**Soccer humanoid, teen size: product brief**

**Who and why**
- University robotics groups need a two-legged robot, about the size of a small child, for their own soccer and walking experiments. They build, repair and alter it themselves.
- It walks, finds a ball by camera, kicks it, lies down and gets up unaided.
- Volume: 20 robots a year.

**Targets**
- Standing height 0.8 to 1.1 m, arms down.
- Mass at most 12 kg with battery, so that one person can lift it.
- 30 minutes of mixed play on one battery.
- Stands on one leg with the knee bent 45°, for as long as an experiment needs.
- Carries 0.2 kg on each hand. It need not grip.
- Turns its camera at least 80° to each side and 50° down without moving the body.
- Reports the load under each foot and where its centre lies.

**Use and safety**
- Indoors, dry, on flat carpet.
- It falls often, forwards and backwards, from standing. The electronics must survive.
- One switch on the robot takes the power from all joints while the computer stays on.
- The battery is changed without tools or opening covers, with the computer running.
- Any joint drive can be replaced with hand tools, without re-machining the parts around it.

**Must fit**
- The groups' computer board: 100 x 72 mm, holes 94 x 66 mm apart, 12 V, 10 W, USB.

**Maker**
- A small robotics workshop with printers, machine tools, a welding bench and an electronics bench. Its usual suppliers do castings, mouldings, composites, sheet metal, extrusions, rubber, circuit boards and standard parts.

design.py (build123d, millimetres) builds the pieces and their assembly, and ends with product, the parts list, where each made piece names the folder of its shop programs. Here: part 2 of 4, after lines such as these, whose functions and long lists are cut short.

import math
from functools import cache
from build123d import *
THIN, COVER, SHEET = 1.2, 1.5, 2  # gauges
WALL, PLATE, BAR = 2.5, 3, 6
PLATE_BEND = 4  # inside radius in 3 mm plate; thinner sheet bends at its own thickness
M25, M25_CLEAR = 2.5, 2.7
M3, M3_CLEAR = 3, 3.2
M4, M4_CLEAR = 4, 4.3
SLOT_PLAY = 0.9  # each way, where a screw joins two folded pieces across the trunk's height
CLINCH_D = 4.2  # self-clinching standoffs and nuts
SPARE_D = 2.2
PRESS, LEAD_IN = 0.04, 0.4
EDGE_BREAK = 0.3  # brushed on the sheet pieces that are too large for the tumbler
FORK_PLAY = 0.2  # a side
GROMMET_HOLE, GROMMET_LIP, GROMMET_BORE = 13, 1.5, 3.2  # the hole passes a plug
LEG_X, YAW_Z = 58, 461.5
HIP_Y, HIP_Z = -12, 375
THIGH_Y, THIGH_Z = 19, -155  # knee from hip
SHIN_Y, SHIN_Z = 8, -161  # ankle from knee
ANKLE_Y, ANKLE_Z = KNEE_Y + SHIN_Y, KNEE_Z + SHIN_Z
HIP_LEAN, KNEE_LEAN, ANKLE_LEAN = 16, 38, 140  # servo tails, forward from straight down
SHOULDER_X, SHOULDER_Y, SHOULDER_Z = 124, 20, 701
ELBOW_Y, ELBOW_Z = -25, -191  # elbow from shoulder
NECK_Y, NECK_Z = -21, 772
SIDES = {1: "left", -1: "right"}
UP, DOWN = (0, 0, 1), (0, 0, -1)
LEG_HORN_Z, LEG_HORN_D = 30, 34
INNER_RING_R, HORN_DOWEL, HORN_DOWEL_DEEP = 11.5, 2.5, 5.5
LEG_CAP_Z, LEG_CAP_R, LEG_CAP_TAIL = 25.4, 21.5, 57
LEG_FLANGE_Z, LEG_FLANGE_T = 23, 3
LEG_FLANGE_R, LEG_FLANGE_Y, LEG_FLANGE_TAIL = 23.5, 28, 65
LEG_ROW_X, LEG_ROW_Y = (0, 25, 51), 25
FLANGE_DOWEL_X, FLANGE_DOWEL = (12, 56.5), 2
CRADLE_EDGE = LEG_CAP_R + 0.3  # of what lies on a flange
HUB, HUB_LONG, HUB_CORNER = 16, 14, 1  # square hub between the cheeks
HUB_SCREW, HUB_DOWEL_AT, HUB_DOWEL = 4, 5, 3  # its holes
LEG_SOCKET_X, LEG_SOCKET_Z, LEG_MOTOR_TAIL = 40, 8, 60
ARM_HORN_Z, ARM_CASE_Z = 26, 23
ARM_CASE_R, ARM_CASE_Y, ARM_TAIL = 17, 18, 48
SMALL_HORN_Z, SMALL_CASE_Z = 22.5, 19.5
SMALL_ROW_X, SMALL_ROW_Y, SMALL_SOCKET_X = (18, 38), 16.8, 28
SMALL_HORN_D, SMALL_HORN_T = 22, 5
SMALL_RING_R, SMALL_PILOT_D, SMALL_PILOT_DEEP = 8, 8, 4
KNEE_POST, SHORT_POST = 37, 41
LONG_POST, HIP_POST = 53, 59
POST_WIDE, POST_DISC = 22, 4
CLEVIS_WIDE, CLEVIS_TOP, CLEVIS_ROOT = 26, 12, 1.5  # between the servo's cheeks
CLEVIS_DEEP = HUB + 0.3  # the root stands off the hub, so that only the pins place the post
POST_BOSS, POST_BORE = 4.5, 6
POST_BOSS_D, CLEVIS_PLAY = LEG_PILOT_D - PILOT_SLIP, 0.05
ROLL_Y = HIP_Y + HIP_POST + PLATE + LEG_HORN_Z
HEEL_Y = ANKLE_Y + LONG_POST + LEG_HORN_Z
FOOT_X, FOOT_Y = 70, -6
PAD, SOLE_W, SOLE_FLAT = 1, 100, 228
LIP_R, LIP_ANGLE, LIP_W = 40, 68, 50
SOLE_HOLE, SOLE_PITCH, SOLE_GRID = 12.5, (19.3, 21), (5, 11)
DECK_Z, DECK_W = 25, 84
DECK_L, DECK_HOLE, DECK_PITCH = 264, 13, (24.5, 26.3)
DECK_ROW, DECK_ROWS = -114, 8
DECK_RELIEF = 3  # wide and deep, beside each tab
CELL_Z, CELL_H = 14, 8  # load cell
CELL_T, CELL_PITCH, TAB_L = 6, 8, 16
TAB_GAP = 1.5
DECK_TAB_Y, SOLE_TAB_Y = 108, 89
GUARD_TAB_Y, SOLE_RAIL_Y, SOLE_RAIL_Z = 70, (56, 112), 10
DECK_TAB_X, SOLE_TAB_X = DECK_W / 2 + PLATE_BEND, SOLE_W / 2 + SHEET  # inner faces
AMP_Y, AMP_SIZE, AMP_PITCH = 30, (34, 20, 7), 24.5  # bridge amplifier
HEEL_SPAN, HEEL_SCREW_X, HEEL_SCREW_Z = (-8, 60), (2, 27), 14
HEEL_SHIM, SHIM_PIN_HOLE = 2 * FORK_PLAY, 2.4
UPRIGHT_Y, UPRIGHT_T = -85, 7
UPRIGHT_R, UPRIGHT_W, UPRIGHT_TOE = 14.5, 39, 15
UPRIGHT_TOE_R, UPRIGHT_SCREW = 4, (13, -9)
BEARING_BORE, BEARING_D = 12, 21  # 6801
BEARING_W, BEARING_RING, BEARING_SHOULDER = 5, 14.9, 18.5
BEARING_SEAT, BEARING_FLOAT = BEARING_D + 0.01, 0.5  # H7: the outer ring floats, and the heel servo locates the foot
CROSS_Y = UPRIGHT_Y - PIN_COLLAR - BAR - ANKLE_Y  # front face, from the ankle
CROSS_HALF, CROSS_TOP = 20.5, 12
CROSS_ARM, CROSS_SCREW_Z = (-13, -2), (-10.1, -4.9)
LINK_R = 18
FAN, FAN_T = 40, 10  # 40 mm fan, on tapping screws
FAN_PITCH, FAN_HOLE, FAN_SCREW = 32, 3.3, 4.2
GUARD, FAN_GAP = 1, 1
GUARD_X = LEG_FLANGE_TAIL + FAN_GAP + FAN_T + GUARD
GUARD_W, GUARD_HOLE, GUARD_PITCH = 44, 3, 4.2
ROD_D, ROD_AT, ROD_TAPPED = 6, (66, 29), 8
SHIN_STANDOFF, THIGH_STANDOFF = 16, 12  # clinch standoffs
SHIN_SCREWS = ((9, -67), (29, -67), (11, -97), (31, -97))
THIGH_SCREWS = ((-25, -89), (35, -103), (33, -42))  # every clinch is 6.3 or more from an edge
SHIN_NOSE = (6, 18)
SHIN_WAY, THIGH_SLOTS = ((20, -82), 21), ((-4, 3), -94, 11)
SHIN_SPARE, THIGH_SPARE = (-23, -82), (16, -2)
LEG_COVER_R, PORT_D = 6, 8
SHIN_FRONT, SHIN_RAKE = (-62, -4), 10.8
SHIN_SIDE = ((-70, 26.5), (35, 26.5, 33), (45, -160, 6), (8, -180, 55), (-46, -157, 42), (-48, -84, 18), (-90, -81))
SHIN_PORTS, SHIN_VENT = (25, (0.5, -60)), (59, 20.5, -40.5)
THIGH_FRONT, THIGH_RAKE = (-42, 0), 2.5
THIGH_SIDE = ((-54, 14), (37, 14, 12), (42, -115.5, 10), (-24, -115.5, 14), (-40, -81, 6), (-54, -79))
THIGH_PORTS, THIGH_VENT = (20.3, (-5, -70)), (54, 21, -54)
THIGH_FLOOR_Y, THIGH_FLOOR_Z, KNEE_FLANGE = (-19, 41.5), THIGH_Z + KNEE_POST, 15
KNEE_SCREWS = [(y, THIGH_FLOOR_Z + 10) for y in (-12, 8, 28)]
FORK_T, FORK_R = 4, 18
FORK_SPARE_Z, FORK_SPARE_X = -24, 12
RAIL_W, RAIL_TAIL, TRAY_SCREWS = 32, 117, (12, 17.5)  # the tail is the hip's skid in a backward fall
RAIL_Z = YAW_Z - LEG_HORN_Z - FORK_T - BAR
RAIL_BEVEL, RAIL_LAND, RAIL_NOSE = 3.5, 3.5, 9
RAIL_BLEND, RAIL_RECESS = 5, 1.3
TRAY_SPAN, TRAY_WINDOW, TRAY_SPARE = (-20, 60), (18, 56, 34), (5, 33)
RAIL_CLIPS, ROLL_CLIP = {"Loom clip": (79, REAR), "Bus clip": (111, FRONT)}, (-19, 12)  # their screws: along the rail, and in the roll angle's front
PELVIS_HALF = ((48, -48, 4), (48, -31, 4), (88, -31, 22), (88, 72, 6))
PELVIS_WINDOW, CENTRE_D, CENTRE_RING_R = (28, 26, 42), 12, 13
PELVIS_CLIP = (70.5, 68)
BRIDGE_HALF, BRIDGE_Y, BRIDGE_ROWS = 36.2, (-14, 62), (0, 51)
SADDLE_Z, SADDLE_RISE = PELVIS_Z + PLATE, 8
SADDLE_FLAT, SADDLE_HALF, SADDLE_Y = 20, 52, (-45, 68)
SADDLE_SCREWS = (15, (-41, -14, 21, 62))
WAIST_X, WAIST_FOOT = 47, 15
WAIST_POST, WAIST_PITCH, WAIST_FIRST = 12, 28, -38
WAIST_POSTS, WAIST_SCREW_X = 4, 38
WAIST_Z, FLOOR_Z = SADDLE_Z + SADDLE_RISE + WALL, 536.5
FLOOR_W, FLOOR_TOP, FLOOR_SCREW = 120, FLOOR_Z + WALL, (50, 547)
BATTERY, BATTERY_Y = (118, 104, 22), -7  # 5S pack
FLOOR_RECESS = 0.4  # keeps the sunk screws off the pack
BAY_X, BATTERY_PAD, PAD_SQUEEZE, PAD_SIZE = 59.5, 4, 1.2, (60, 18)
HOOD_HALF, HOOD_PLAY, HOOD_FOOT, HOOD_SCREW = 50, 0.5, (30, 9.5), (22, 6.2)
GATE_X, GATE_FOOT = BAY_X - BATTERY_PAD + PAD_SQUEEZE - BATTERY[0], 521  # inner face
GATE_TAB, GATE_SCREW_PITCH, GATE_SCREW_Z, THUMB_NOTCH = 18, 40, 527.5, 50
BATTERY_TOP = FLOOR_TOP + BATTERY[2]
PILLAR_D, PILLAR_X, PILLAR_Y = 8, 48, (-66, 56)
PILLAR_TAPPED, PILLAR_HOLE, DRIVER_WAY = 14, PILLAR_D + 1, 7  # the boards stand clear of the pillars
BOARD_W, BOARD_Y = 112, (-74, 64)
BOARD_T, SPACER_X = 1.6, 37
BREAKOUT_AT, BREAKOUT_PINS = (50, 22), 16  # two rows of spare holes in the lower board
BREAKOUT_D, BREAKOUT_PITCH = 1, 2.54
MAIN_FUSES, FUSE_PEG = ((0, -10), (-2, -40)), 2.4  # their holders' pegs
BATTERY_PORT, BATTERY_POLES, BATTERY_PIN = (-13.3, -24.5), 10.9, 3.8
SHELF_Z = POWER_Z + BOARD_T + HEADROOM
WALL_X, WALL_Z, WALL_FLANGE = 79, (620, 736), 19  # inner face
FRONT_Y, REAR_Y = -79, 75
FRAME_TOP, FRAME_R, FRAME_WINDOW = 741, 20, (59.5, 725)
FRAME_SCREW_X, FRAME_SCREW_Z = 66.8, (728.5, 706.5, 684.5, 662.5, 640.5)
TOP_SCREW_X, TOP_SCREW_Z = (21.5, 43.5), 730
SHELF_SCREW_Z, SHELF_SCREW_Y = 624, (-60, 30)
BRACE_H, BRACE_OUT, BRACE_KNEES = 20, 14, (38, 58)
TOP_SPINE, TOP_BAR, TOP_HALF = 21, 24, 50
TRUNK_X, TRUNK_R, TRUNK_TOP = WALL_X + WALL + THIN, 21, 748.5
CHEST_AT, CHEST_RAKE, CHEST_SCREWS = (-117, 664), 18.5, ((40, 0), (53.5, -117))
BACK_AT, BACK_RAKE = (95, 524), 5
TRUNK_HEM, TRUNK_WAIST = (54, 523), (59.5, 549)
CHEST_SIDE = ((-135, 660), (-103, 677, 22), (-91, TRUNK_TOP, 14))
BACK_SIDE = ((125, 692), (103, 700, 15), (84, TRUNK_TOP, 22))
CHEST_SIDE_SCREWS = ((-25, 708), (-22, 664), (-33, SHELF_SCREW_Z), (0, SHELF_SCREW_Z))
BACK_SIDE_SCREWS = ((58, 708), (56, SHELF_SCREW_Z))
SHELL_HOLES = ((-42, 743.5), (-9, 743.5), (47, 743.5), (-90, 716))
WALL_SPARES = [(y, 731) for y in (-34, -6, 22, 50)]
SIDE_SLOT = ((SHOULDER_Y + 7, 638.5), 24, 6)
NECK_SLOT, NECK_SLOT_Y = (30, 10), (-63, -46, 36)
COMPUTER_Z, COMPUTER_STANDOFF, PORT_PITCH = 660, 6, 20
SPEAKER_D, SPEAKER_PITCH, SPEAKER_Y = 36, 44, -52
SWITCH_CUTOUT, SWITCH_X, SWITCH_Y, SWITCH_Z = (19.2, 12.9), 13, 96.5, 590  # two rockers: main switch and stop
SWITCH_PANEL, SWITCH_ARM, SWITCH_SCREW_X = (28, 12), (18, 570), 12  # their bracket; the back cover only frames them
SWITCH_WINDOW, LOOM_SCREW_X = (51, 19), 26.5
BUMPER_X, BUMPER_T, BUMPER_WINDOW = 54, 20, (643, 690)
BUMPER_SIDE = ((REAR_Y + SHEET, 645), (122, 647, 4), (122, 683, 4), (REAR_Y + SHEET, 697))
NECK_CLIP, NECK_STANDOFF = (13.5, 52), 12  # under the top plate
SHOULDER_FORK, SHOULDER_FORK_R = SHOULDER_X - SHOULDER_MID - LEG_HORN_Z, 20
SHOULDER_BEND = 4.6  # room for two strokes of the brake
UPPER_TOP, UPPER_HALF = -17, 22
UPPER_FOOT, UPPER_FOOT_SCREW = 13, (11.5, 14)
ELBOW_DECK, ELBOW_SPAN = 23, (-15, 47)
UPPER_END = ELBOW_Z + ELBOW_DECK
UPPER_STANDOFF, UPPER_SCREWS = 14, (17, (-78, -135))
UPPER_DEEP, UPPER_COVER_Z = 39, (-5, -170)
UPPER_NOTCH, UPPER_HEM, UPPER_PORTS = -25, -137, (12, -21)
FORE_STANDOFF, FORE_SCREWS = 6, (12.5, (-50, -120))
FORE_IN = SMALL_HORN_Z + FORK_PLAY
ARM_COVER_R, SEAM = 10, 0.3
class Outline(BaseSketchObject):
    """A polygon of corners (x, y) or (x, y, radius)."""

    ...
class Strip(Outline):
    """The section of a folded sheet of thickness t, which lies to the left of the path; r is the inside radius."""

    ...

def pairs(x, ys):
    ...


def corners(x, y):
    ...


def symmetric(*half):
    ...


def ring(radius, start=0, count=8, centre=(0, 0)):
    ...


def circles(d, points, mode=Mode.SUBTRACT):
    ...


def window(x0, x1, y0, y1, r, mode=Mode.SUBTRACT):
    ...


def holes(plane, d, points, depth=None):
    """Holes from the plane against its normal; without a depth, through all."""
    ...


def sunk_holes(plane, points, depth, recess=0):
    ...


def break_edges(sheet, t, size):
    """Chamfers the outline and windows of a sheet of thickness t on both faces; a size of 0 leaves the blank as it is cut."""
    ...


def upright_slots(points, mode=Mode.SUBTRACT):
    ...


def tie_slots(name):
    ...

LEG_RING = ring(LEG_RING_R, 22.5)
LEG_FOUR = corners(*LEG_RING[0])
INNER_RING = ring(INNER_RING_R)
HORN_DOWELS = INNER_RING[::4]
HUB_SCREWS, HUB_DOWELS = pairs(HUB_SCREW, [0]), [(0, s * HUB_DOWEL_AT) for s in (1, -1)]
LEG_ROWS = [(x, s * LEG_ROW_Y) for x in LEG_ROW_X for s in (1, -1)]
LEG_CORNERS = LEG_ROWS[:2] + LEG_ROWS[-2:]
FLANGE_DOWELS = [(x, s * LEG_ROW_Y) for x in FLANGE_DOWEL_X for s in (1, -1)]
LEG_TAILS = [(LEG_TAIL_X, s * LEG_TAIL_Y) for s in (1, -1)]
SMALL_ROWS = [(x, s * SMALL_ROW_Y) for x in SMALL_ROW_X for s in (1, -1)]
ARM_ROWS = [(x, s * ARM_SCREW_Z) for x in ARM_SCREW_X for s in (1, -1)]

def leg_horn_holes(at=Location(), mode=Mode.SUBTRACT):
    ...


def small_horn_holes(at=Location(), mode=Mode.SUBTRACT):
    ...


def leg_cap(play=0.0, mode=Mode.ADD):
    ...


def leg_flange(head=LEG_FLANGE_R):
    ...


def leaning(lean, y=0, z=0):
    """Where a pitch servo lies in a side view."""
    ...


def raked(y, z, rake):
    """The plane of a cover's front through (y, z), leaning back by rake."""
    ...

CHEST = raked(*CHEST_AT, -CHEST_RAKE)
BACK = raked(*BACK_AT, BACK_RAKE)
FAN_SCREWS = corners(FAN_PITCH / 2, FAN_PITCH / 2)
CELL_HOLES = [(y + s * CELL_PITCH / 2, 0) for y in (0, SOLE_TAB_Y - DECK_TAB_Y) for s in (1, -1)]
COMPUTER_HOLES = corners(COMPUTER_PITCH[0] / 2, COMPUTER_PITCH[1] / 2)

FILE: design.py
# ---- Milled pieces


def post(length, screw_d, screws=LEG_FOUR, dowels=()):
    """Origin in the servo's hub; the disc's face is at z = length.
    Two spring pins through clevis and hub take the torque without play: 15 N m is 940 N along each cheek, of the 5.5 kN that shear them, and 31 MPa in the holes.
    Two through screws hold the cheeks shut. A disc that turns with a horn has two pins more: 520 N each at 12 N m, of 1.9 kN."""
    with BuildPart() as part:
        for wide, top in ((POST_WIDE, length - POST_DISC), (CLEVIS_WIDE, CLEVIS_TOP)):
            with BuildSketch(Plane.XY.offset(-HUB / 2)):
                Rectangle(HUB_LONG, wide)
            extrude(amount=HUB / 2 + top)
        with BuildSketch(Plane.YZ):
            mouth = (HUB + CLEVIS_PLAY) / 2
            Outline(*symmetric((mouth + LEAD_IN, -HUB / 2), (mouth, LEAD_IN - HUB / 2), (mouth, CLEVIS_DEEP - HUB / 2, CLEVIS_ROOT)))
        extrude(amount=HUB_LONG, both=True, mode=Mode.SUBTRACT)
        with BuildSketch(Plane.XY.offset(length)):
            Circle(LEG_HORN_D / 2)
            circles(screw_d, screws)
        extrude(amount=-POST_DISC)
        with BuildSketch(Plane.XY.offset(length)):
            Circle(POST_BOSS_D / 2)
        extrude(amount=POST_BOSS)
        chamfer(part.edges().sort_by(Axis.Z)[-1], LEAD_IN)
        holes(Plane.XY.offset(length + POST_BOSS), POST_BORE, [(0, 0)], POST_BOSS)
        holes(Plane.XZ, M3, HUB_SCREWS)
        holes(Plane.XZ.offset(CLEVIS_WIDE / 2), M3_CLEAR, HUB_SCREWS, CLEVIS_WIDE / 2)  # clear in one cheek, tapped in the other
        holes(Plane.XZ, HUB_DOWEL, HUB_DOWELS)
        if dowels:
            holes(Plane.XY.offset(length), HORN_DOWEL, dowels, POST_DISC)
    return part.part


@cache
def make_knee_post():
    return post(KNEE_POST, M25, LEG_RING)


@cache
def make_short_post():
    return post(SHORT_POST, M25)


@cache
def make_long_post():
    return post(LONG_POST, M25_CLEAR, dowels=HORN_DOWELS)


@cache
def make_hip_post():
    return post(HIP_POST, M25_CLEAR, dowels=HORN_DOWELS)


FORK_SPARES = [(x, FORK_SPARE_Z) for x in (-FORK_SPARE_X, 0, FORK_SPARE_X)]


@cache
def make_hip_fork():
    """Origin in the middle of the yaw servo."""
    front, low = -SHORT_POST - FORK_T, -LEG_HORN_Z - FORK_T
    with BuildPart() as fork:
        with BuildSketch(Plane.XZ.offset(SHORT_POST)):
            Outline(*symmetric((FORK_R, low), (FORK_R, FORK_R, FORK_R)))
            leg_horn_holes()
            circles(SPARE_D, INNER_RING)
            circles(M3_CLEAR, FORK_SPARES)
        extrude(amount=FORK_T)
        with BuildSketch(Plane.XY.offset(low)):
            Outline(*symmetric((FORK_R, front), (FORK_R, FORK_R, FORK_R)))
            leg_horn_holes()
            circles(HORN_DOWEL, HORN_DOWELS)
        extrude(amount=FORK_T)
    return fork.part


UPRIGHT_FOOT = DECK_Z - ANKLE_Z
UPRIGHT_SIDE = symmetric((UPRIGHT_W / 2, UPRIGHT_FOOT), (UPRIGHT_W / 2, UPRIGHT_FOOT + PLATE), (UPRIGHT_R, -10, 10), (UPRIGHT_R, UPRIGHT_R, UPRIGHT_R))


@cache
def make_ankle_upright():
    """Origin on the roll axis, in the front face."""
    with BuildPart() as upright:
        with BuildSketch(Plane.XZ):
            Outline(*UPRIGHT_SIDE)
        extrude(amount=-UPRIGHT_T)
        with BuildSketch(Plane.XY.offset(UPRIGHT_FOOT)):
            Outline(*symmetric((UPRIGHT_W / 2, 0), (UPRIGHT_W / 2, -UPRIGHT_TOE, UPRIGHT_TOE_R)))
            circles(M3_CLEAR, pairs(UPRIGHT_SCREW[0], UPRIGHT_SCREW[1:]))
        extrude(amount=PLATE)
        with Locations(Plane.XZ):
            CounterBoreHole(BEARING_SHOULDER / 2, BEARING_SEAT / 2, BEARING_W + BEARING_FLOAT)
        chamfer([e for e in upright.edges().filter_by(GeomType.CIRCLE) if abs(e.radius - BEARING_SEAT / 2) < 0.01 and abs(e.arc_center.Y) < 0.01], LEAD_IN)
    return upright.part


# ---- Foot


def sole_holes():
    with GridLocations(*SOLE_PITCH, *SOLE_GRID):
        Circle(SOLE_HOLE / 2, mode=Mode.SUBTRACT)


@cache
def make_sole(edge_break=EDGE_BREAK):
    half, flat, turn = SOLE_W / 2, SOLE_FLAT / 2, math.radians(LIP_ANGLE)
    with BuildPart() as form:  # the lip's underside is a face of this drum
        with Locations(Pos(0, flat, PAD + LIP_R) * Rot(0, 90, 0)):
            Cylinder(LIP_R, SOLE_W, LIP_ANGLE, align=(Align.MIN, Align.MIN, Align.CENTER))
        with BuildSketch(Plane.XZ):
            Outline(*symmetric((half + 1, 0), (half + 1, 5), (LIP_W / 2, PAD + LIP_R * (1 - math.cos(turn)) + 0.2)))
        extrude(amount=-SOLE_FLAT, mode=Mode.INTERSECT)
    with BuildPart() as sole:
        with BuildSketch(Plane.XY.offset(PAD)):
            Rectangle(SOLE_W, SOLE_FLAT)
            sole_holes()
        extrude(amount=SHEET)
        lip = Solid.thicken(form.faces().filter_by(GeomType.CYLINDER)[0], -SHEET)
        add([lip, lip.mirror(Plane.XZ)])
        break_edges(sole, SHEET, edge_break)
        with BuildPart(mode=Mode.PRIVATE) as rail:
            with BuildSketch(Plane.XZ.offset(-SOLE_RAIL_Y[0])):
                Strip((half - 1, PAD), (SOLE_TAB_X + SHEET, PAD), (SOLE_TAB_X + SHEET, DECK_Z), t=SHEET)
            extrude(amount=SOLE_RAIL_Y[0] - SOLE_RAIL_Y[1])
            with BuildSketch(Plane.YZ):
                window(SOLE_RAIL_Y[0], SOLE_RAIL_Y[1], -5, SOLE_RAIL_Z, 2, Mode.ADD)
                window(SOLE_TAB_Y - TAB_L / 2, SOLE_TAB_Y + TAB_L / 2, 0, DECK_Z - PLATE, 3, Mode.ADD)
                circles(M3_CLEAR, [(DECK_TAB_Y + y, CELL_Z) for y, _ in CELL_HOLES[2:]])
            extrude(amount=SOLE_W, mode=Mode.INTERSECT)
            break_edges(rail, SHEET, edge_break)
        for end in (rail.part, rail.part.mirror(Plane.YZ)):
            add([end, end.mirror(Plane.XZ)])
    return sole.part


@cache
def make_sole_pad():
    with BuildPart() as pad:
        with BuildSketch():
            RectangleRounded(SOLE_W, SOLE_FLAT, 3)
            sole_holes()
        extrude(amount=PAD)
    return pad.part


HEEL_SCREWS = [(x, z) for x in HEEL_SCREW_X for z in (HEEL_SCREW_Z, -HEEL_SCREW_Z)]
AMP_SCREWS = pairs(AMP_PITCH / 2, [AMP_Y])


@cache
def make_deck_left():
    leg = LEG_X - FOOT_X
    grid = [(k * DECK_PITCH[0], DECK_ROW + row * DECK_PITCH[1]) for row in range(DECK_ROWS) for k in (-1, 0, 1) if row != 1 or k == 1]
    with BuildPart() as deck:
        with BuildSketch(Plane.XZ):
            Strip((DECK_TAB_X + PLATE, 0), (DECK_TAB_X + PLATE, DECK_Z), (-DECK_TAB_X - PLATE, DECK_Z), (-DECK_TAB_X - PLATE, 0), t=PLATE, r=PLATE_BEND)
        extrude(amount=DECK_L / 2, both=True)
        with BuildSketch(Plane.YZ):
            for y in (DECK_TAB_Y, GUARD_TAB_Y, -GUARD_TAB_Y, -DECK_TAB_Y):
                window(y - TAB_L / 2, y + TAB_L / 2, PAD + SHEET + TAB_GAP, DECK_Z + 5, 3, Mode.ADD)
            circles(M3_CLEAR, [(s * (DECK_TAB_Y + y), CELL_Z) for y, _ in CELL_HOLES[:2] for s in (1, -1)])
        extrude(amount=DECK_W, both=True, mode=Mode.INTERSECT)
        with BuildSketch(Plane.XY.offset(DECK_Z)):
            RectangleRounded(DECK_W, DECK_L, 6)
            with Locations(*corners(DECK_W / 2, DECK_TAB_Y), *corners(DECK_W / 2, GUARD_TAB_Y)), GridLocations(0, TAB_L + DECK_RELIEF, 1, 2):
                RectangleRounded(2 * DECK_RELIEF, DECK_RELIEF, 1, mode=Mode.SUBTRACT)
        extrude(amount=-PLATE)
        holes(Plane.XY, DECK_HOLE, grid)
        holes(Plane.XY, GROMMET_HOLE, [(leg + LEG_SOCKET_X, HEEL_Y - FOOT_Y - LEG_SOCKET_Z)])
        holes(Plane.XY, M3, [(leg + x, UPRIGHT_Y - FOOT_Y + y) for x, y in pairs(UPRIGHT_SCREW[0], UPRIGHT_SCREW[1:])])
        holes(Plane.XY, M3, [(leg + x, HEEL_Y + FORK_PLAY - FOOT_Y + y) for x, y in HEEL_SCREWS])
        holes(Plane.XY, M25_CLEAR, AMP_SCREWS)
    return deck.part


@cache
def make_deck_right():
    with BuildPart() as deck:
        mirror(make_deck_left(), Plane.YZ)
    return deck.part


def cradle(web, span, t):
    """A channel over one row of a leg servo's flange holes, in the servo's frame; its web's outer face is at y = web.
    Two spring pins in each flange take the servo's torque and the leg's tilting moment: 570 N at most, of the 1.25 kN that shear one."""
    edge, out = CRADLE_EDGE, LEG_FLANGE_Z + FORK_PLAY + t
    with BuildPart() as channel:
        with BuildSketch(Plane.YZ.offset(span[0])):
            Strip((edge, -out), (web, -out), (web, out), (edge, out), t=t)
        extrude(amount=span[1] - span[0])
        with BuildSketch():
            window(*span, edge, web + 5, 3, Mode.ADD)
            circles(M25_CLEAR, LEG_ROWS[::2])
            circles(FLANGE_DOWEL, FLANGE_DOWELS[::2])
        extrude(amount=out, both=True, mode=Mode.INTERSECT)
    return channel.part


@cache
def make_heel_bracket():
    with BuildPart() as bracket:
        add(cradle(ANKLE_Z - DECK_Z, HEEL_SPAN, SHEET))
        with BuildSketch(Plane.XZ):
            circles(M3_CLEAR, HEEL_SCREWS, Mode.ADD)
            with Locations((LEG_SOCKET_X, 0)):
                SlotCenterToCenter(2 * LEG_SOCKET_Z, GROMMET_HOLE + 2 * GROMMET_LIP + 1, rotation=90)
        extrude(amount=DECK_Z - ANKLE_Z, mode=Mode.SUBTRACT)
    return bracket.part


@cache
def make_heel_shim():
    with BuildPart() as shim:
        with BuildSketch():
            window(-4, HEEL_SPAN[1], CRADLE_EDGE, LEG_FLANGE_Y + 1, 1, Mode.ADD)
            circles(M25_CLEAR, LEG_ROWS[::2])
            circles(SHIM_PIN_HOLE, FLANGE_DOWELS[::2])
        extrude(amount=HEEL_SHIM / 2, both=True)
    return shim.part


@cache
def make_ankle_link():
    with BuildPart() as link:
        with BuildSketch():
            low, top = CROSS_ARM[0], CROSS_TOP
            Outline((CROSS_Y, low, 1), (-30, low, 20), (-16, -LINK_R, 20), (LINK_R, -LINK_R, LINK_R), (LINK_R, LINK_R, LINK_R), (-55, LINK_R, 4), (-61, top, 4), (CROSS_Y, top, 7))
            window(-95, -54, -4, 5, 3)
            window(-48, -23, -7, 10, 3)
            leg_horn_holes()
            circles(M25_CLEAR, [(CROSS_Y + BAR / 2 + 0.5, z) for z in CROSS_SCREW_Z])
        extrude(amount=PLATE)
    return link.part


@cache
def make_cross_plate():
    with BuildPart() as plate:
        with BuildSketch():
            Outline(*symmetric((LEG_HORN_Z, CROSS_ARM[0]), (LEG_HORN_Z, CROSS_ARM[1]), (CROSS_HALF, CROSS_ARM[1], 1.5), (CROSS_HALF, CROSS_TOP, 2)))
            Circle(BEARING_BORE / 2, mode=Mode.SUBTRACT)
        extrude(amount=BAR)
        for s in (1, -1):
            holes(Plane((s * LEG_HORN_Z, 0, BAR / 2 - 0.5), (0, 1, 0), (s, 0, 0)), M25, [(z, 0) for z in CROSS_SCREW_Z], 7)
    return plate.part


# ---- Shin and thigh

KNEE_SEAT, ANKLE_SEAT, HIP_SEAT = leaning(KNEE_LEAN), leaning(ANKLE_LEAN, SHIN_Y, SHIN_Z), leaning(HIP_LEAN)
ROD_SEAT = ANKLE_SEAT * Pos(*ROD_AT)


def servo_seat(screws):
    """The cut-outs for a pitch servo and its fan guard."""
    leg_cap(0.3, Mode.SUBTRACT)
    window(LEG_FLANGE_TAIL + 1, GUARD_X + 2, -GUARD_W / 2 - 2, GUARD_W / 2 + 2, 2)
    circles(M25_CLEAR, screws + LEG_TAILS)


def inside_shin(z):
    """The y of the shin cover's inner face at a height."""
    rake = math.radians(SHIN_RAKE)
    return SHIN_FRONT[0] + THIN / math.cos(rake) + (z - SHIN_FRONT[1]) * math.tan(rake)


@cache
def make_shin_plate():
    with BuildPart() as plate:
        with BuildSketch():
            Outline((-10, -10), (4, -22), (8, -41, 8), (35.5, -64, 6), (38, -100, 6), (29, -154), (0, -154), (-15, -114), (-15, -50))
            Outline((-10, SHIN_NOSE[1]), *((inside_shin(z), z, 2) for z in SHIN_NOSE[::-1]), (-42, -2, 6), (-42, -12))
            with Locations(KNEE_SEAT, ANKLE_SEAT):
                leg_flange(LEG_FLANGE_R + 1.5)
            with Locations(ANKLE_SEAT):
                window(ROD_AT[0] - 22, ROD_AT[0] + 4, ROD_AT[1] - 10, ROD_AT[1] + 4, 4, Mode.ADD)
            for seat, screws in ((KNEE_SEAT, LEG_ROWS), (ANKLE_SEAT, LEG_CORNERS)):
                with Locations(seat):
                    servo_seat(screws)
            circles(M25_CLEAR, [ROD_SEAT])
            circles(CLINCH_D, SHIN_SCREWS)
            circles(SHIN_WAY[1], SHIN_WAY[:1])
            circles(14, [(19, -122)])
            tie_slots("Pair tie")
            tie_slots("Plate tie")
        extrude(amount=SHEET)
    return plate.part


@cache
def make_thigh_plate():
    front, back = THIGH_FLOOR_Y
    with BuildPart() as plate:
        with BuildSketch():
            Outline((front + 2, THIGH_FLOOR_Z, 2), (back, THIGH_FLOOR_Z, 2), (back, -97, 6), (40, -35, 6), (24, -10), (-14, -60), (-36, -76), (-34, -92, 6))
            with Locations(HIP_SEAT):
                leg_flange(1)
                servo_seat(LEG_CORNERS)
                window(-30, 0, -LEG_CAP_R - 0.3, LEG_CAP_R + 0.3, 0)
                window(LEG_FLANGE_TAIL, GUARD_X + 2, -40, GUARD_W / 2 + 2, 2)  # the fan guard slides in from the front
            Outline((10, -99, 3), (32, -99, 6), (32, -66, 3), (15, -66, 3), (10, -84, 8), mode=Mode.SUBTRACT)  # it ends above the knee plate's flange
            with Locations(*((y, THIGH_SLOTS[1]) for y in THIGH_SLOTS[0])):
                SlotOverall(THIGH_SLOTS[2], M25_CLEAR, rotation=90, mode=Mode.SUBTRACT)
            circles(SPARE_D, [(-14, -86), (-14, -100)])
            circles(CLINCH_D, THIGH_SCREWS)
            circles(M3_CLEAR, KNEE_SCREWS)
            tie_slots("Loom tie")
        extrude(amount=SHEET)
    return plate.part


@cache
def make_knee_plate():
    out, top, (front, back) = LEG_FLANGE_Z, THIGH_FLOOR_Z + KNEE_FLANGE, THIGH_FLOOR_Y
    with BuildPart() as plate:
        with BuildSketch(Plane.XZ.offset(-back)):
            Strip((-out, top), (-out, THIGH_FLOOR_Z), (out, THIGH_FLOOR_Z), (out, top), t=PLATE, r=PLATE_BEND)
        extrude(amount=back - front)
        with BuildSketch(Plane.XY.offset(THIGH_FLOOR_Z)):
            leg_horn_holes(Pos(0, THIGH_Y), Mode.ADD)
            circles(SPARE_D, ring(INNER_RING_R, centre=(0, THIGH_Y)), Mode.ADD)
            window(-10, 10, front + 5, front + 15, 4, Mode.ADD)
        extrude(amount=PLATE, mode=Mode.SUBTRACT)
        holes(Plane.YZ, M3, KNEE_SCREWS)
    return plate.part


@cache
def make_fan_guard():
    """In the servo's frame."""
    out, start = LEG_FLANGE_Z + SHEET + FORK_PLAY + GUARD, LEG_CAP_TAIL + 0.5
    with BuildPart() as guard:
        with BuildSketch(Plane.XZ):
            Strip((start, -out), (GUARD_X, -out), (GUARD_X, out), (start, out), t=GUARD)
        extrude(amount=GUARD_W / 2, both=True)
        with BuildSketch():
            window(start, GUARD_X + 5, -GUARD_W / 2, GUARD_W / 2, 3, Mode.ADD)
            circles(M25_CLEAR, LEG_TAILS)
        extrude(amount=out, both=True, mode=Mode.INTERSECT)
        holes(Plane.YZ.offset(GUARD_X), GUARD_HOLE, [p.position for p in GridLocations(GUARD_PITCH, GUARD_PITCH, 8, 8) if p.position.length < FAN / 2 - 2], GUARD)
        holes(Plane.YZ.offset(GUARD_X), FAN_SCREW + 0.3, FAN_SCREWS, GUARD)
    return guard.part

def leg_cover(standoff, front, side, hole, screws, ports, vent):
    out = LEG_FLANGE_Z + standoff + THIN
    with BuildPart() as cover:
        with BuildSketch(Plane(front.origin, (1, 0, 0), front.y_dir)):
            Strip((-out, 140), (-out, 0), (out, 0), (out, 140), t=THIN, r=LEG_COVER_R)
        extrude(amount=220, both=True)
        with BuildSketch(Plane.YZ):
            Outline(*side)
            circles(hole, screws)
        extrude(amount=out, both=True, mode=Mode.INTERSECT)
        with BuildSketch(front):
            circles(PORT_D, pairs(*ports), Mode.ADD)
            with Locations((0, vent[2])):
                RectangleRounded(*vent[:2], 1)
        extrude(amount=-THIN, mode=Mode.SUBTRACT)
    return cover.part


@cache
def make_shin_cover(edge_break=EDGE_BREAK):
    with BuildPart() as cover:
        add(leg_cover(SHIN_STANDOFF, raked(*SHIN_FRONT, SHIN_RAKE), SHIN_SIDE, M3_CLEAR, (*SHIN_SCREWS, SHIN_SPARE), SHIN_PORTS, SHIN_VENT))
        break_edges(cover, THIN, edge_break)
    return cover.part


@cache
def make_thigh_cover_left():
    with BuildPart() as cover:
        add(leg_cover(THIGH_STANDOFF, raked(*THIGH_FRONT, THIGH_RAKE), THIGH_SIDE, M25_CLEAR, THIGH_SCREWS, THIGH_PORTS, THIGH_VENT))
        holes(Plane.YZ.offset(LEG_X), M25_CLEAR, [THIGH_SPARE], LEG_X)
    return cover.part


@cache
def make_thigh_cover_right():
    with BuildPart() as cover:
        mirror(make_thigh_cover_left(), Plane.YZ)
    return cover.part


# ---- Hip and pelvis


@cache
def make_roll_angle():
    """In the frame of the roll servo's output."""
    side, front = -SHORT_POST - PLATE, LEG_HORN_Z + PLATE
    with BuildPart() as angle:
        with BuildSketch(Plane.XZ):
            Strip((0, front), (side, front), (side, 0), t=PLATE, r=PLATE_BEND)
        extrude(amount=FORK_R, both=True)
        for plane in (Plane.XY.offset(LEG_HORN_Z), Plane.YZ.offset(side)):
            with BuildSketch(plane):
                Circle(FORK_R)
            extrude(amount=PLATE)
            with BuildSketch(plane):
                leg_horn_holes(mode=Mode.ADD)
                circles(SPARE_D, INNER_RING, Mode.ADD)
            extrude(amount=PLATE, mode=Mode.SUBTRACT)
        holes(Plane.XY.offset(front), HORN_DOWEL, HORN_DOWELS, PLATE)
        holes(Plane.XY.offset(front), M25, [(ROLL_CLIP[0], s * ROLL_CLIP[1]) for s in SIDES], PLATE)
    return angle.part


@cache
def make_hip_tray():
    with BuildPart() as tray:
        add(cradle(RAIL_Z - HIP_Z, TRAY_SPAN, WALL))
        with BuildSketch(Plane.XZ):
            window(*TRAY_WINDOW[:2], -TRAY_WINDOW[2] / 2, TRAY_WINDOW[2] / 2, 3, Mode.ADD)
            circles(M3_CLEAR, corners(*TRAY_SCREWS), Mode.ADD)
        extrude(amount=HIP_Z - RAIL_Z, mode=Mode.SUBTRACT)
        holes(Plane.XY, M25_CLEAR, [TRAY_SPARE])
    return tray.part


RAIL_HOLE, RAIL_FRONT = 7, -FORK_R - 1
RAIL_SCREWS, NOSE_SCREWS = (pairs(LEG_RING[1][0], [s * LEG_RING[1][1]]) for s in (1, -1))
RAIL_SLOPE = math.degrees(math.atan2(RAIL_BEVEL, RAIL_W / 2 - RAIL_LAND))


@cache
def make_rail_blank():
    with BuildPart() as rail:
        with BuildSketch():
            window(-RAIL_W / 2, RAIL_W / 2, RAIL_FRONT, RAIL_TAIL, 3, Mode.ADD)
            circles(RAIL_HOLE, [(0, 0)])
            circles(M25, [(0, y) for y, _ in RAIL_CLIPS.values()])
            circles(M3_CLEAR, pairs(TRAY_SCREWS[0], [ROLL_Y]))
            circles(HORN_DOWEL, HORN_DOWELS)
            circles(M3, [(x, ROLL_Y + y) for x, y in corners(*TRAY_SCREWS)])
        extrude(amount=BAR)
        for points, recess in ((RAIL_SCREWS, 0), (NOSE_SCREWS, RAIL_RECESS)):
            sunk_holes(Plane((0, 0, 0), (-1, 0, 0), DOWN), points, BAR, recess)
    return rail.part


@cache
def make_hip_rail():
    with BuildPart(mode=Mode.PRIVATE) as bevel:
        with BuildSketch((Pos(RAIL_LAND, 0) * Rot(0, -RAIL_SLOPE, 0) * Plane.YZ.location)):
            Outline((RAIL_FRONT - 1, 0), (RAIL_FRONT - 1, -BAR), (RAIL_NOSE, -BAR), (RAIL_NOSE, 0, RAIL_BLEND))
        extrude(amount=RAIL_W)
    with BuildPart() as rail:
        add(make_rail_blank())
        add([bevel.part, bevel.part.mirror(Plane.YZ)], mode=Mode.SUBTRACT)
    return rail.part


YAW_SEATS = [Pos(s * LEG_X, 0) * Rot(0, 0, 90) for s in SIDES]


def centre_holes(mode=Mode.SUBTRACT):
    Circle(CENTRE_D / 2, mode=mode)
    circles(SPARE_D, ring(CENTRE_RING_R, 15, 12), mode)
    with Locations((0, PELVIS_WINDOW[2])):
        RectangleRounded(*PELVIS_WINDOW[:2], 3, mode=mode)


@cache
def make_pelvis_plate():
    with BuildPart() as plate:
        with BuildSketch():
            Outline(*symmetric(*PELVIS_HALF))
            with Locations(*YAW_SEATS):
                leg_cap(0.3, Mode.SUBTRACT)
                circles(M25_CLEAR, LEG_CORNERS + LEG_TAILS)
            centre_holes()
            circles(M3, pairs(*SADDLE_SCREWS))
            circles(M25, pairs(PELVIS_CLIP[0], PELVIS_CLIP[1:]))
        extrude(amount=PLATE)
    return plate.part


BRIDGE_SCREWS = pairs(LEG_X - LEG_ROW_Y, BRIDGE_ROWS)


@cache
def make_pelvis_bridge():
    with BuildPart() as bridge:
        with BuildSketch():
            window(-BRIDGE_HALF, BRIDGE_HALF, *BRIDGE_Y, 3, Mode.ADD)
            with Locations((0, 3)):
                centre_holes()
            circles(M25_CLEAR, BRIDGE_SCREWS)
        extrude(amount=SHEET)
    return bridge.part


WAIST_POST_Y = [WAIST_FIRST + k * WAIST_PITCH for k in range(WAIST_POSTS)]
WAIST_SCREW_Y = (WAIST_POST_Y[0], WAIST_POST_Y[-1])


@cache
def make_waist_saddle():
    top, knee = SADDLE_Z + SADDLE_RISE, SADDLE_FLAT + SADDLE_RISE + 2
    with BuildPart() as saddle:
        with BuildSketch(Plane.XZ.offset(-SADDLE_Y[0])):
            Strip(*symmetric((-SADDLE_HALF, top), (-knee, top), (-SADDLE_FLAT, SADDLE_Z)), t=WALL)
        extrude(amount=SADDLE_Y[0] - SADDLE_Y[1])
        with BuildSketch():
            window(-SADDLE_HALF, SADDLE_HALF, *SADDLE_Y, 4, Mode.ADD)
            centre_holes()
            window(-14, 14, -35, -20, 3)
            for s in SIDES:
                for y in WAIST_POST_Y[:-1]:
                    window(s * (knee + 5.5), s * (WAIST_X - 1), y + WAIST_POST / 2, y + WAIST_PITCH - WAIST_POST / 2, 2)
            circles(M3_CLEAR, pairs(*SADDLE_SCREWS))
            circles(M25_CLEAR, pairs(WAIST_SCREW_X, WAIST_POST_Y))
        extrude(amount=FLOOR_Z, mode=Mode.INTERSECT)
    return saddle.part


@cache
def make_waist_bracket():
    """Origin in the middle of its foot's underside, under the outer face."""
    high, middle = FLOOR_Z - WAIST_Z, sum(WAIST_SCREW_Y) / 2
    with BuildPart() as bracket:
        with BuildSketch(Plane.XZ):
            Strip((-WAIST_FOOT, 0), (0, 0), (0, high), (-WAIST_FOOT, high), t=WALL)
        extrude(amount=WAIST_POST_Y[-1] - middle + WAIST_POST / 2, both=True)
        with BuildSketch(Plane.YZ):
            with GridLocations(WAIST_PITCH, 0, WAIST_POSTS - 1, 1):
                RectangleRounded(WAIST_PITCH - WAIST_POST, 2 * (high - 4 * SHEET), 2)
        extrude(amount=-WAIST_FOOT, mode=Mode.SUBTRACT)
        holes(Plane.XY.offset(high), M25, [(WAIST_SCREW_X - WAIST_X, y - middle) for y in WAIST_SCREW_Y], WALL)
        holes(Plane.XY.offset(WALL), M25, [(WAIST_SCREW_X - WAIST_X, y - middle) for y in WAIST_POST_Y], WALL)
    return bracket.part


# ---- Trunk

PILLAR_AT, SPACER_AT = pairs(PILLAR_X, PILLAR_Y), pairs(SPACER_X, PILLAR_Y)
GATE_SCREWS = [(BATTERY_Y + s * GATE_SCREW_PITCH / 2, GATE_SCREW_Z) for s in (1, -1)]
HOOD_Y = [BATTERY_Y + s * (BATTERY[1] / 2 + HOOD_PLAY) for s in (-1, 1)]
HOOD_SCREWS = pairs(HOOD_SCREW[0], (HOOD_Y[0] - HOOD_SCREW[1], HOOD_Y[1] + HOOD_SCREW[1]))
FLOOR_SCREWS, SWITCH_SCREWS, LOOM_SCREWS = (pairs(x, FLOOR_SCREW[1:]) for x in (FLOOR_SCREW[0], SWITCH_SCREW_X, LOOM_SCREW_X))
BREAKOUT = [tuple((Pos(*BREAKOUT_AT) * p).position)[:2] for p in GridLocations(BREAKOUT_PITCH, BREAKOUT_PITCH, 2, BREAKOUT_PINS)]


def inside_chest(z):
    """The y of the chest cover's inner face at a height."""
    rake = math.radians(CHEST_RAKE)
    return CHEST_AT[0] + THIN / math.cos(rake) - (z - CHEST_AT[1]) * math.tan(rake)


@cache
def make_battery_gate():
    half = (GATE_SCREW_PITCH + GATE_TAB) / 2
    with BuildPart() as gate:
        with BuildSketch():
            window(BATTERY_Y - half, BATTERY_Y + half, GATE_FOOT, BATTERY_TOP, 4, Mode.ADD)
            circles(M3, GATE_SCREWS)
        extrude(amount=-SHEET)
    return gate.part


@cache
def make_battery_hood():
    (front, back), (half, foot), top = HOOD_Y, HOOD_FOOT, BATTERY_TOP + HOOD_PLAY
    with BuildPart() as hood:
        with BuildSketch(Plane.YZ):
            Strip((front - foot, FLOOR_TOP), (front, FLOOR_TOP), (front, top), (back, top), (back, FLOOR_TOP), (back + foot, FLOOR_TOP), t=THIN)
        extrude(amount=HOOD_HALF, both=True)
        with BuildSketch(Plane.XZ):
            Outline(*symmetric((half, FLOOR_TOP), (half, FLOOR_TOP + 5, 1), (HOOD_HALF, FLOOR_TOP + 5, 2), (HOOD_HALF, top + THIN)))
        extrude(amount=BATTERY[1], both=True, mode=Mode.INTERSECT)
        holes(Plane.XY.offset(FLOOR_TOP + THIN), M25_CLEAR, HOOD_SCREWS, THIN)
    return hood.part


@cache
def make_trunk_floor():
    lip, half, ends = FLOOR_TOP + 18, FLOOR_W / 2, [BATTERY_Y + s * BATTERY[1] / 2 for s in (-1, 1)]
    tabs = (GATE_SCREW_PITCH + GATE_TAB) / 2
    with BuildPart() as floor:
        with BuildSketch(Plane.YZ):
            Strip((inside_chest(lip), lip), (inside_chest(FLOOR_Z), FLOOR_Z), (REAR_Y, FLOOR_Z), (REAR_Y, lip - 3), t=WALL)
        extrude(amount=half, both=True)
        fillet([e for e in floor.edges() if abs(e.length - WALL) < 0.01 and e.center().Z > lip - 4], 6)
        with BuildSketch():  # room for the lip and the tabs, with reliefs beside them
            window(BAY_X - 2 * WALL, half + 5, ends[0] - WALL, ends[1] + WALL, 1, Mode.ADD)
            window(-half - 5, GATE_X + 3 * WALL, BATTERY_Y - tabs - WALL, BATTERY_Y + tabs + WALL, 1, Mode.ADD)
            window(-half - 5, -THUMB_NOTCH, BATTERY_Y - tabs + GATE_TAB, BATTERY_Y + tabs - GATE_TAB, 3, Mode.ADD)
            circles(M4_CLEAR, PILLAR_AT, Mode.ADD)
            circles(M3_CLEAR, SPACER_AT, Mode.ADD)
            circles(M25, HOOD_SCREWS, Mode.ADD)
        extrude(amount=FLOOR_TOP, mode=Mode.SUBTRACT)
        with BuildSketch(Plane.XZ.offset(-BATTERY_Y)):
            Strip((BAY_X - 2 * WALL, FLOOR_Z), (BAY_X + WALL, FLOOR_Z), (BAY_X + WALL, BATTERY_TOP + PLATE), t=WALL)
        extrude(amount=BATTERY[1] / 2, both=True)
        with BuildSketch(*(Plane.XZ.offset(-y) for y, _ in GATE_SCREWS)):
            Strip((GATE_X + 3 * WALL, FLOOR_TOP), (GATE_X, FLOOR_TOP), (GATE_X, GATE_FOOT), t=WALL)
        extrude(amount=GATE_TAB / 2, both=True)
        fillet([e for e in floor.edges().filter_by(Axis.X) if e.length < WALL + 0.01 and not GATE_FOOT + 1 < e.center().Z < BATTERY_TOP], 2)
        holes(Plane.YZ.offset(GATE_X + WALL), CLINCH_D, GATE_SCREWS, WALL)
        sunk_holes(Plane.XY.offset(FLOOR_TOP), pairs(WAIST_SCREW_X, WAIST_SCREW_Y), WALL, FLOOR_RECESS)
        for d, points in ((M25, FLOOR_SCREWS + SWITCH_SCREWS), (M25 + 2 * SLOT_PLAY + 0.2, LOOM_SCREWS)):
            holes(Plane.XZ.offset(WALL - REAR_Y), d, points, WALL)
        holes(CHEST, M25, pairs(CHEST_SCREWS[1][0], CHEST_SCREWS[1][1:]), THIN + WALL)
    return floor.part


@cache
def make_battery_pad():
    with BuildPart() as pad:
        with BuildSketch():
            RectangleRounded(*PAD_SIZE, 3)
        extrude(amount=-BATTERY_PAD)
    return pad.part


def bare_board(*drilled):
    with BuildPart() as board:
        with BuildSketch():
            window(-BOARD_W / 2, BOARD_W / 2, *BOARD_Y, 3, Mode.ADD)
            circles(PILLAR_HOLE, PILLAR_AT)
            circles(M3_CLEAR, SPACER_AT)
            for d, points in drilled:
                circles(d, points)
        extrude(amount=BOARD_T)
    return board.part


@cache
def make_power_board():
    return bare_board((FUSE_PEG, MAIN_FUSES), (BATTERY_PIN, ring(BATTERY_POLES / 2, 90, 2, BATTERY_PORT)))


@cache
def make_control_board():
    return bare_board((BREAKOUT_D, BREAKOUT))


SPEAKER_SCREWS = pairs(SPEAKER_PITCH / 2, [SPEAKER_Y])


@cache
def make_trunk_shelf():
    top, ear, back = SHELF_Z + WALL, CHEST_AT[1] + 4, REAR_Y - 8
    with BuildPart() as shelf:
        with BuildSketch(Plane.XZ.offset(-back)):
            Strip((WALL_X, WALL_Z[0]), (WALL_X, top), (-WALL_X, top), (-WALL_X, WALL_Z[0]), t=WALL)
        extrude(amount=back - FRONT_Y - 6)
        with BuildSketch(Plane.YZ):
            Strip((inside_chest(ear), ear), (inside_chest(SHELF_Z), SHELF_Z), (FRONT_Y + 7, SHELF_Z), t=WALL)
        extrude(amount=CHEST_SCREWS[0][0] + 7, both=True)
        with BuildSketch():
            window(-70, 70, -28, 44, 8, Mode.ADD)
            window(-36, 36, -96, -80, 5, Mode.ADD)
            circles(M4_CLEAR, PILLAR_AT, Mode.ADD)
            circles(M25, SPEAKER_SCREWS, Mode.ADD)
        extrude(amount=top, mode=Mode.SUBTRACT)
        holes(Plane.YZ, M25, [(y, SHELF_SCREW_Z) for y in SHELF_SCREW_Y])
        holes(Plane.YZ, M25_CLEAR, [(y, z) for y, z in CHEST_SIDE_SCREWS + BACK_SIDE_SCREWS if z == SHELF_SCREW_Z])
        holes(CHEST, M25, pairs(CHEST_SCREWS[0][0], CHEST_SCREWS[0][1:]), THIN + WALL)
    return shelf.part


SHOULDER_SEAT = leaning(0, SHOULDER_Y, SHOULDER_Z)


@cache
def make_side_wall_left():
    out, edge = WALL_X + WALL, WALL_X - WALL_FLANGE
    with BuildPart() as wall:
        with BuildSketch(Plane.XY.offset(WALL_Z[0])):
            Strip((edge, FRONT_Y), (out, FRONT_Y), (out, REAR_Y), (edge, REAR_Y), t=WALL)
        extrude(amount=WALL_Z[1] - WALL_Z[0])
        face = Plane.YZ.offset(out)
        with BuildSketch(face):
            with Locations(SHOULDER_SEAT):
                leg_cap(0.3)
            with Locations(SIDE_SLOT[0]):
                SlotOverall(*SIDE_SLOT[1:])
            window(-64, -34, 644, 722, 8, Mode.ADD)
            circles(M25, CHEST_SIDE_SCREWS + BACK_SIDE_SCREWS, Mode.ADD)
            circles(M25_CLEAR, WALL_SPARES, Mode.ADD)
        extrude(amount=-WALL, mode=Mode.SUBTRACT)
        sunk_holes(face, [(SHOULDER_Y + y, SHOULDER_Z - x) for x, y in LEG_ROWS] + [(y, SHELF_SCREW_Z) for y in SHELF_SCREW_Y], WALL)
        holes(Plane.XZ, M25, [(FRAME_SCREW_X, z) for z in FRAME_SCREW_Z])
    return wall.part


@cache
def make_side_wall_right():
    with BuildPart() as wall:
        mirror(make_side_wall_left(), Plane.YZ)
    return wall.part


TOP_SCREWS = [p for x in TOP_SCREW_X for p in pairs(x, [TOP_SCREW_Z])]


@cache
def make_front_frame():
    with BuildPart() as frame:
        with BuildSketch():
            Outline(*symmetric((WALL_X - 1, SHELF_Z + 3, 4), (WALL_X - 1, FRAME_TOP, FRAME_R)))
            window(-FRAME_WINDOW[0], FRAME_WINDOW[0], SHELF_Z + 15, FRAME_WINDOW[1], 3)
            circles(M25_CLEAR, pairs(FRAME_SCREW_X, FRAME_SCREW_Z) + TOP_SCREWS)
        extrude(amount=SHEET)
    return frame.part


@cache
def make_rear_frame():
    with BuildPart() as frame:
        with BuildSketch():
            Outline(*symmetric((FLOOR_W / 2, FLOOR_TOP, 3), (WALL_X - 1, WALL_Z[0], 20), (WALL_X - 1, FRAME_TOP, FRAME_R)))
            window(-FRAME_WINDOW[0], FRAME_WINDOW[0], 708, FRAME_WINDOW[1] - 1, 3)
            Outline(*symmetric((43, 558, 5), (55, 616, 5)), mode=Mode.SUBTRACT)
            circles(M25_CLEAR, pairs(FRAME_SCREW_X, FRAME_SCREW_Z) + TOP_SCREWS)
            upright_slots(FLOOR_SCREWS + SWITCH_SCREWS)
            circles(M25, LOOM_SCREWS)
            circles(CLINCH_D, [(x, COMPUTER_Z + z) for x, z in COMPUTER_HOLES])
        extrude(amount=SHEET)
    return frame.part


@cache
def make_switch_bracket():
    (half, arm), (wide, high), foot = SWITCH_ARM, SWITCH_PANEL, REAR_Y + 2 * SHEET
    with BuildPart() as bracket:
        with BuildSketch(Plane.YZ):
            Strip((foot, FLOOR_TOP), (foot, arm), (SWITCH_Y, arm), (SWITCH_Y, SWITCH_Z + high), t=SHEET)
        extrude(amount=wide, both=True)
        with BuildSketch(Plane.XZ):
            Outline(*symmetric((half, FLOOR_TOP + 2, 3), (half, SWITCH_Z - high, 1), (wide, SWITCH_Z - high, 3), (wide, SWITCH_Z + high, 3)))
            with Locations(*pairs(SWITCH_X, [SWITCH_Z])):
                Rectangle(*SWITCH_CUTOUT, mode=Mode.SUBTRACT)
            circles(M25_CLEAR, SWITCH_SCREWS)
        extrude(amount=-SWITCH_Y, mode=Mode.INTERSECT)
    return bracket.part


@cache
def make_back_bumper():
    with BuildPart() as bumper:
        with BuildSketch():
            Outline(*BUMPER_SIDE)
        extrude(amount=BUMPER_T)
    return bumper.part


@cache
def make_chest_brace():
    back, (inner, outer) = FRONT_Y - SHEET, BRACE_KNEES
    with BuildPart() as brace:
        with BuildSketch():
            Strip(*symmetric((WALL_X - 1, back), (outer, back), (inner, back - BRACE_OUT)), t=SHEET)
        extrude(amount=BRACE_H / 2, both=True)
        with BuildSketch(Plane.XZ):
            SlotOverall(56, 10)
            circles(M25_CLEAR, pairs(FRAME_SCREW_X, [0]), Mode.ADD)
        extrude(amount=-CHEST_AT[0], mode=Mode.SUBTRACT)
        for s in SIDES:
            holes(Plane((s * (inner + outer) / 2, back - BRACE_OUT / 2, 0), (0, 0, 1), (-s * BRACE_OUT, outer - inner, 0)), 12, [(0, 0)], SHEET)
    return brace.part


PAN_SCREWS = [(y, NECK_Y + x) for x, y in SMALL_ROWS]


@cache
def make_top_plate():
    low, front, rear = FRAME_WINDOW[1], FRONT_Y + TOP_BAR, REAR_Y - TOP_BAR
    with BuildPart() as plate:
        with BuildSketch(Plane.YZ):
            Strip((REAR_Y, low), (REAR_Y, FRAME_TOP), (FRONT_Y, FRAME_TOP), (FRONT_Y, low), t=WALL)
        extrude(amount=TOP_HALF, both=True)
        with BuildSketch():
            for s in SIDES:
                window(s * TOP_SPINE, s * 70, front, rear, 10, Mode.ADD)
            with Locations(*((math.copysign(TOP_HALF + 2, x), y) for x, y in PILLAR_AT)):  # a driver's way to the pillars' screws
                SlotCenterToCenter(2 * (TOP_HALF + 2 - PILLAR_X), DRIVER_WAY)
            circles(SMALL_HORN_D + 2, [(0, NECK_Y)], Mode.ADD)
            circles(M25_CLEAR, PAN_SCREWS, Mode.ADD)
            circles(CLINCH_D, pairs(NECK_CLIP[0], NECK_CLIP[1:]), Mode.ADD)
            with Locations(*((0, y) for y in NECK_SLOT_Y)):
                SlotOverall(*NECK_SLOT)
        extrude(amount=FRAME_TOP, mode=Mode.SUBTRACT)
        holes(Plane.XZ, M25, TOP_SCREWS)
    return plate.part


def trunk_cover(face, way, side):
    """The skin of a tapered block, from its raked face to the seam at the shoulders; way is 1 for the chest and -1 for the back."""
    seam = SHOULDER_Y - way * SEAM
    with BuildPart() as form:
        with BuildSketch(Plane(face.origin, (1, 0, 0), face.y_dir)):
            Outline(*symmetric((TRUNK_X, 0, TRUNK_R), (TRUNK_X, way * 200)))
        extrude(amount=260, both=True)
        with BuildSketch(Plane.YZ):
            Outline(*side, (seam, TRUNK_TOP), (seam, TRUNK_HEM[1]), (side[0][0], TRUNK_HEM[1]))
        extrude(amount=TRUNK_X + 1, both=True, mode=Mode.INTERSECT)
        with BuildSketch(Plane.XZ):
            beyond = (2 * TRUNK_X - TRUNK_WAIST[0], 2 * WALL_Z[0] - TRUNK_WAIST[1])
            Outline(*symmetric((*TRUNK_HEM, 3), (*TRUNK_WAIST, 100), beyond, (beyond[0], TRUNK_TOP + 1)))
        extrude(amount=150, both=True, mode=Mode.INTERSECT)
    skin = [f for f in form.faces() if abs(f.normal_at().dot(face.y_dir)) < 1e-6]
    with BuildPart() as cover:
        add(Solid.thicken(Shell(skin), -THIN))
        with BuildSketch(Plane.YZ):
            circles(LEG_HORN_D + 3, [(SHOULDER_Y, SHOULDER_Z)], Mode.ADD)
            with Locations(SIDE_SLOT[0]):
                SlotOverall(*SIDE_SLOT[1:])
            circles(M25_CLEAR, SHELL_HOLES, Mode.ADD)
        extrude(amount=TRUNK_X, both=True, mode=Mode.SUBTRACT)
    return cover.part


CHEST_FRONT_SCREWS = [p for x, up in CHEST_SCREWS for p in pairs(x, [up])]


@cache
def make_chest_cover(edge_break=EDGE_BREAK):
    with BuildPart() as cover:
        add(trunk_cover(CHEST, 1, CHEST_SIDE))
        break_edges(cover, THIN, edge_break)
        holes(Plane.YZ, M25_CLEAR, CHEST_SIDE_SCREWS)
        with BuildSketch(CHEST):
            circles(M25_CLEAR, CHEST_FRONT_SCREWS[:2], Mode.ADD)
            upright_slots(CHEST_FRONT_SCREWS[2:], Mode.ADD)
        extrude(amount=-THIN, mode=Mode.SUBTRACT)
    return cover.part


@cache
def make_back_cover(edge_break=EDGE_BREAK):
    with BuildPart() as cover:
        add(trunk_cover(BACK, -1, BACK_SIDE))
        holes(Plane.YZ, M25_CLEAR, BACK_SIDE_SCREWS)
        with BuildSketch(BACK):
            with Locations((0, SWITCH_Z - BACK_AT[1])):
                RectangleRounded(*SWITCH_WINDOW, 2)
        extrude(amount=THIN, mode=Mode.SUBTRACT)
        with BuildSketch(Plane(BACK.origin, (1, 0, 0), BACK.y_dir).offset(BUMPER_WINDOW[0] - BACK_AT[1])):  # square to the rolled corners
            centre, inner = TRUNK_X - TRUNK_R, BUMPER_X - 1
            turn = math.asin((BUMPER_X + BUMPER_T + 1 - centre) / (TRUNK_R - THIN))
            for s in SIDES:
                Outline((s * inner, -TRUNK_R), (s * centre, -TRUNK_R), (s * (centre + 2 * TRUNK_R * math.sin(turn)), 2 * TRUNK_R * math.cos(turn) - TRUNK_R), (s * inner, 5))
        extrude(amount=BUMPER_WINDOW[1] - BUMPER_WINDOW[0], mode=Mode.SUBTRACT)
        break_edges(cover, THIN, edge_break)
    return cover.part


# ---- Arm


def horn_fork(horn_z, base, radius, bend=SHEET):
    """A channel over both horns of a servo whose axis is x; its web's outer face is at z = base."""
    out = horn_z + FORK_PLAY + SHEET
    with BuildPart() as fork:
        with BuildSketch(Plane.XZ):
            Strip((-out, radius), (-out, base), (out, base), (out, radius), t=SHEET, r=bend)
        extrude(amount=radius, both=True)
        with BuildSketch(Plane.YZ):
            Outline(*symmetric((radius, base), (radius, radius, radius)))
            small_horn_holes()
        extrude(amount=out, both=True, mode=Mode.INTERSECT)
    return fork.part


@cache
def make_shoulder_fork():
    with BuildPart() as fork:
        add(horn_fork(ARM_HORN_Z, -SHOULDER_FORK, SHOULDER_FORK_R, SHOULDER_BEND))
        with BuildSketch(Plane.XY.offset(-SHOULDER_FORK)):
            leg_horn_holes(mode=Mode.ADD)
        extrude(amount=SHEET, mode=Mode.SUBTRACT)
    return fork.part


@cache
def make_upper_arm_plate():
    out = ARM_CASE_Y + SHEET
    with BuildPart() as plate:
        with BuildSketch(Plane.XZ):
            Strip((out - UPPER_FOOT, UPPER_END), (out, UPPER_END), (out, UPPER_TOP), t=SHEET)
        extrude(amount=UPPER_HALF, both=True)
        with BuildSketch(Plane.YZ):
            window(-UPPER_HALF, UPPER_HALF, UPPER_END - 5, UPPER_TOP, 4, Mode.ADD)
            window(-11, 11, -126, -56, 6)
            window(-16, 16, UPPER_END + 8, -142, 4)
            circles(M25_CLEAR, [(y, -x) for x, y in ARM_ROWS])
            circles(CLINCH_D, pairs(*UPPER_SCREWS))
        extrude(amount=out, mode=Mode.INTERSECT)
        holes(Plane.XY.offset(UPPER_END + SHEET), M25_CLEAR, [(UPPER_FOOT_SCREW[0], s * UPPER_FOOT_SCREW[1]) for s in (1, 0, -1)], SHEET)
    return plate.part


ELBOW_NUTS = [(x, y - ELBOW_Y) for x, y in corners(*UPPER_FOOT_SCREW)]


@cache
def make_elbow_bracket():
    out, (front, back) = SMALL_CASE_Z + FORK_PLAY + SHEET, ELBOW_SPAN
    with BuildPart() as bracket:
        with BuildSketch(Plane.XZ.offset(-back)):
            Strip((out, -ELBOW_DECK), (out, ELBOW_DECK), (-out, ELBOW_DECK), (-out, -ELBOW_DECK), t=SHEET)
        extrude(amount=back - front)
        with BuildSketch(Plane.YZ):
            edge = SMALL_HORN_D / 2 + 2
            Outline((front, ELBOW_DECK), (front, edge, 2), (edge, edge, 6), (edge, 2 - ELBOW_DECK, 4), (back - 4, 2 - ELBOW_DECK, 4), (back - 4, edge - 3, 3), (back, edge + 1, 3), (back, ELBOW_DECK))
            circles(M25_CLEAR, SMALL_ROWS)
            circles(12, [(SMALL_SOCKET_X, 0)])
            circles(SPARE_D, ring(SMALL_RING_R + 1, 45, 4, (SMALL_SOCKET_X, 0)))
        extrude(amount=out, both=True, mode=Mode.INTERSECT)
        with BuildSketch(Plane.XY.offset(ELBOW_DECK)):
            circles(12, [(0, SMALL_SOCKET_X)], Mode.ADD)
            circles(SPARE_D, ring(SMALL_RING_R + 1.5, 22.5, 8, (0, SMALL_SOCKET_X)), Mode.ADD)
            small_horn_holes(Pos(0, -2), Mode.ADD)
            circles(CLINCH_D, ELBOW_NUTS, Mode.ADD)
        extrude(amount=-SHEET, mode=Mode.SUBTRACT)
    return bracket.part


def arm_shell(out, deep, bend=ARM_COVER_R):
    """Half a sleeve, from the seam to y = deep, long enough to be trimmed."""
    way = math.copysign(1, deep)
    with BuildPart() as shell:
        with BuildSketch():
            Strip((way * out, way * SEAM), (way * out, deep), (-way * out, deep), (-way * out, way * SEAM), t=THIN, r=bend)
        extrude(amount=-200)
    return shell.part


UPPER_X = ARM_CASE_Y + UPPER_STANDOFF + THIN


def upper_cover(deep):
    out = UPPER_X
    with BuildPart() as cover:
        add(arm_shell(out, deep))
        with BuildSketch(Plane.XZ):
            inner = ARM_COVER_R + THIN + 1 - out
            Outline((out + 1, UPPER_COVER_Z[0]), (inner, UPPER_COVER_Z[0], 2), (inner, UPPER_NOTCH), (-out - 1, UPPER_NOTCH), (-out - 1, UPPER_COVER_Z[1]), (out + 1, UPPER_COVER_Z[1]))
        extrude(amount=UPPER_DEEP + 1, both=True, mode=Mode.INTERSECT)
        holes(Plane.YZ, M25_CLEAR, pairs(*UPPER_SCREWS))
    return cover.part


@cache
def make_upper_front_left():
    with BuildPart() as cover:
        add(upper_cover(-UPPER_DEEP))
        with BuildSketch(Plane.YZ):
            Outline((-50, UPPER_HEM), (-33, UPPER_HEM, 15), (-11, UPPER_HEM - 18, 8), (-9, -180), (-50, -180))
        extrude(amount=40, both=True, mode=Mode.SUBTRACT)
        holes(Plane.XZ.offset(UPPER_DEEP), PORT_D, pairs(UPPER_PORTS[0], UPPER_PORTS[1:]), THIN)
    return cover.part


@cache
def make_upper_back_left():
    return upper_cover(UPPER_DEEP)


@cache
def make_upper_front_right():
    with BuildPart() as cover:
        mirror(make_upper_front_left(), Plane.YZ)
    return cover.part


@cache
def make_upper_back_right():
    with BuildPart() as cover:
        mirror(make_upper_back_left(), Plane.YZ)
    return cover.part


FORE_X = FORE_IN + FORE_STANDOFF + THIN
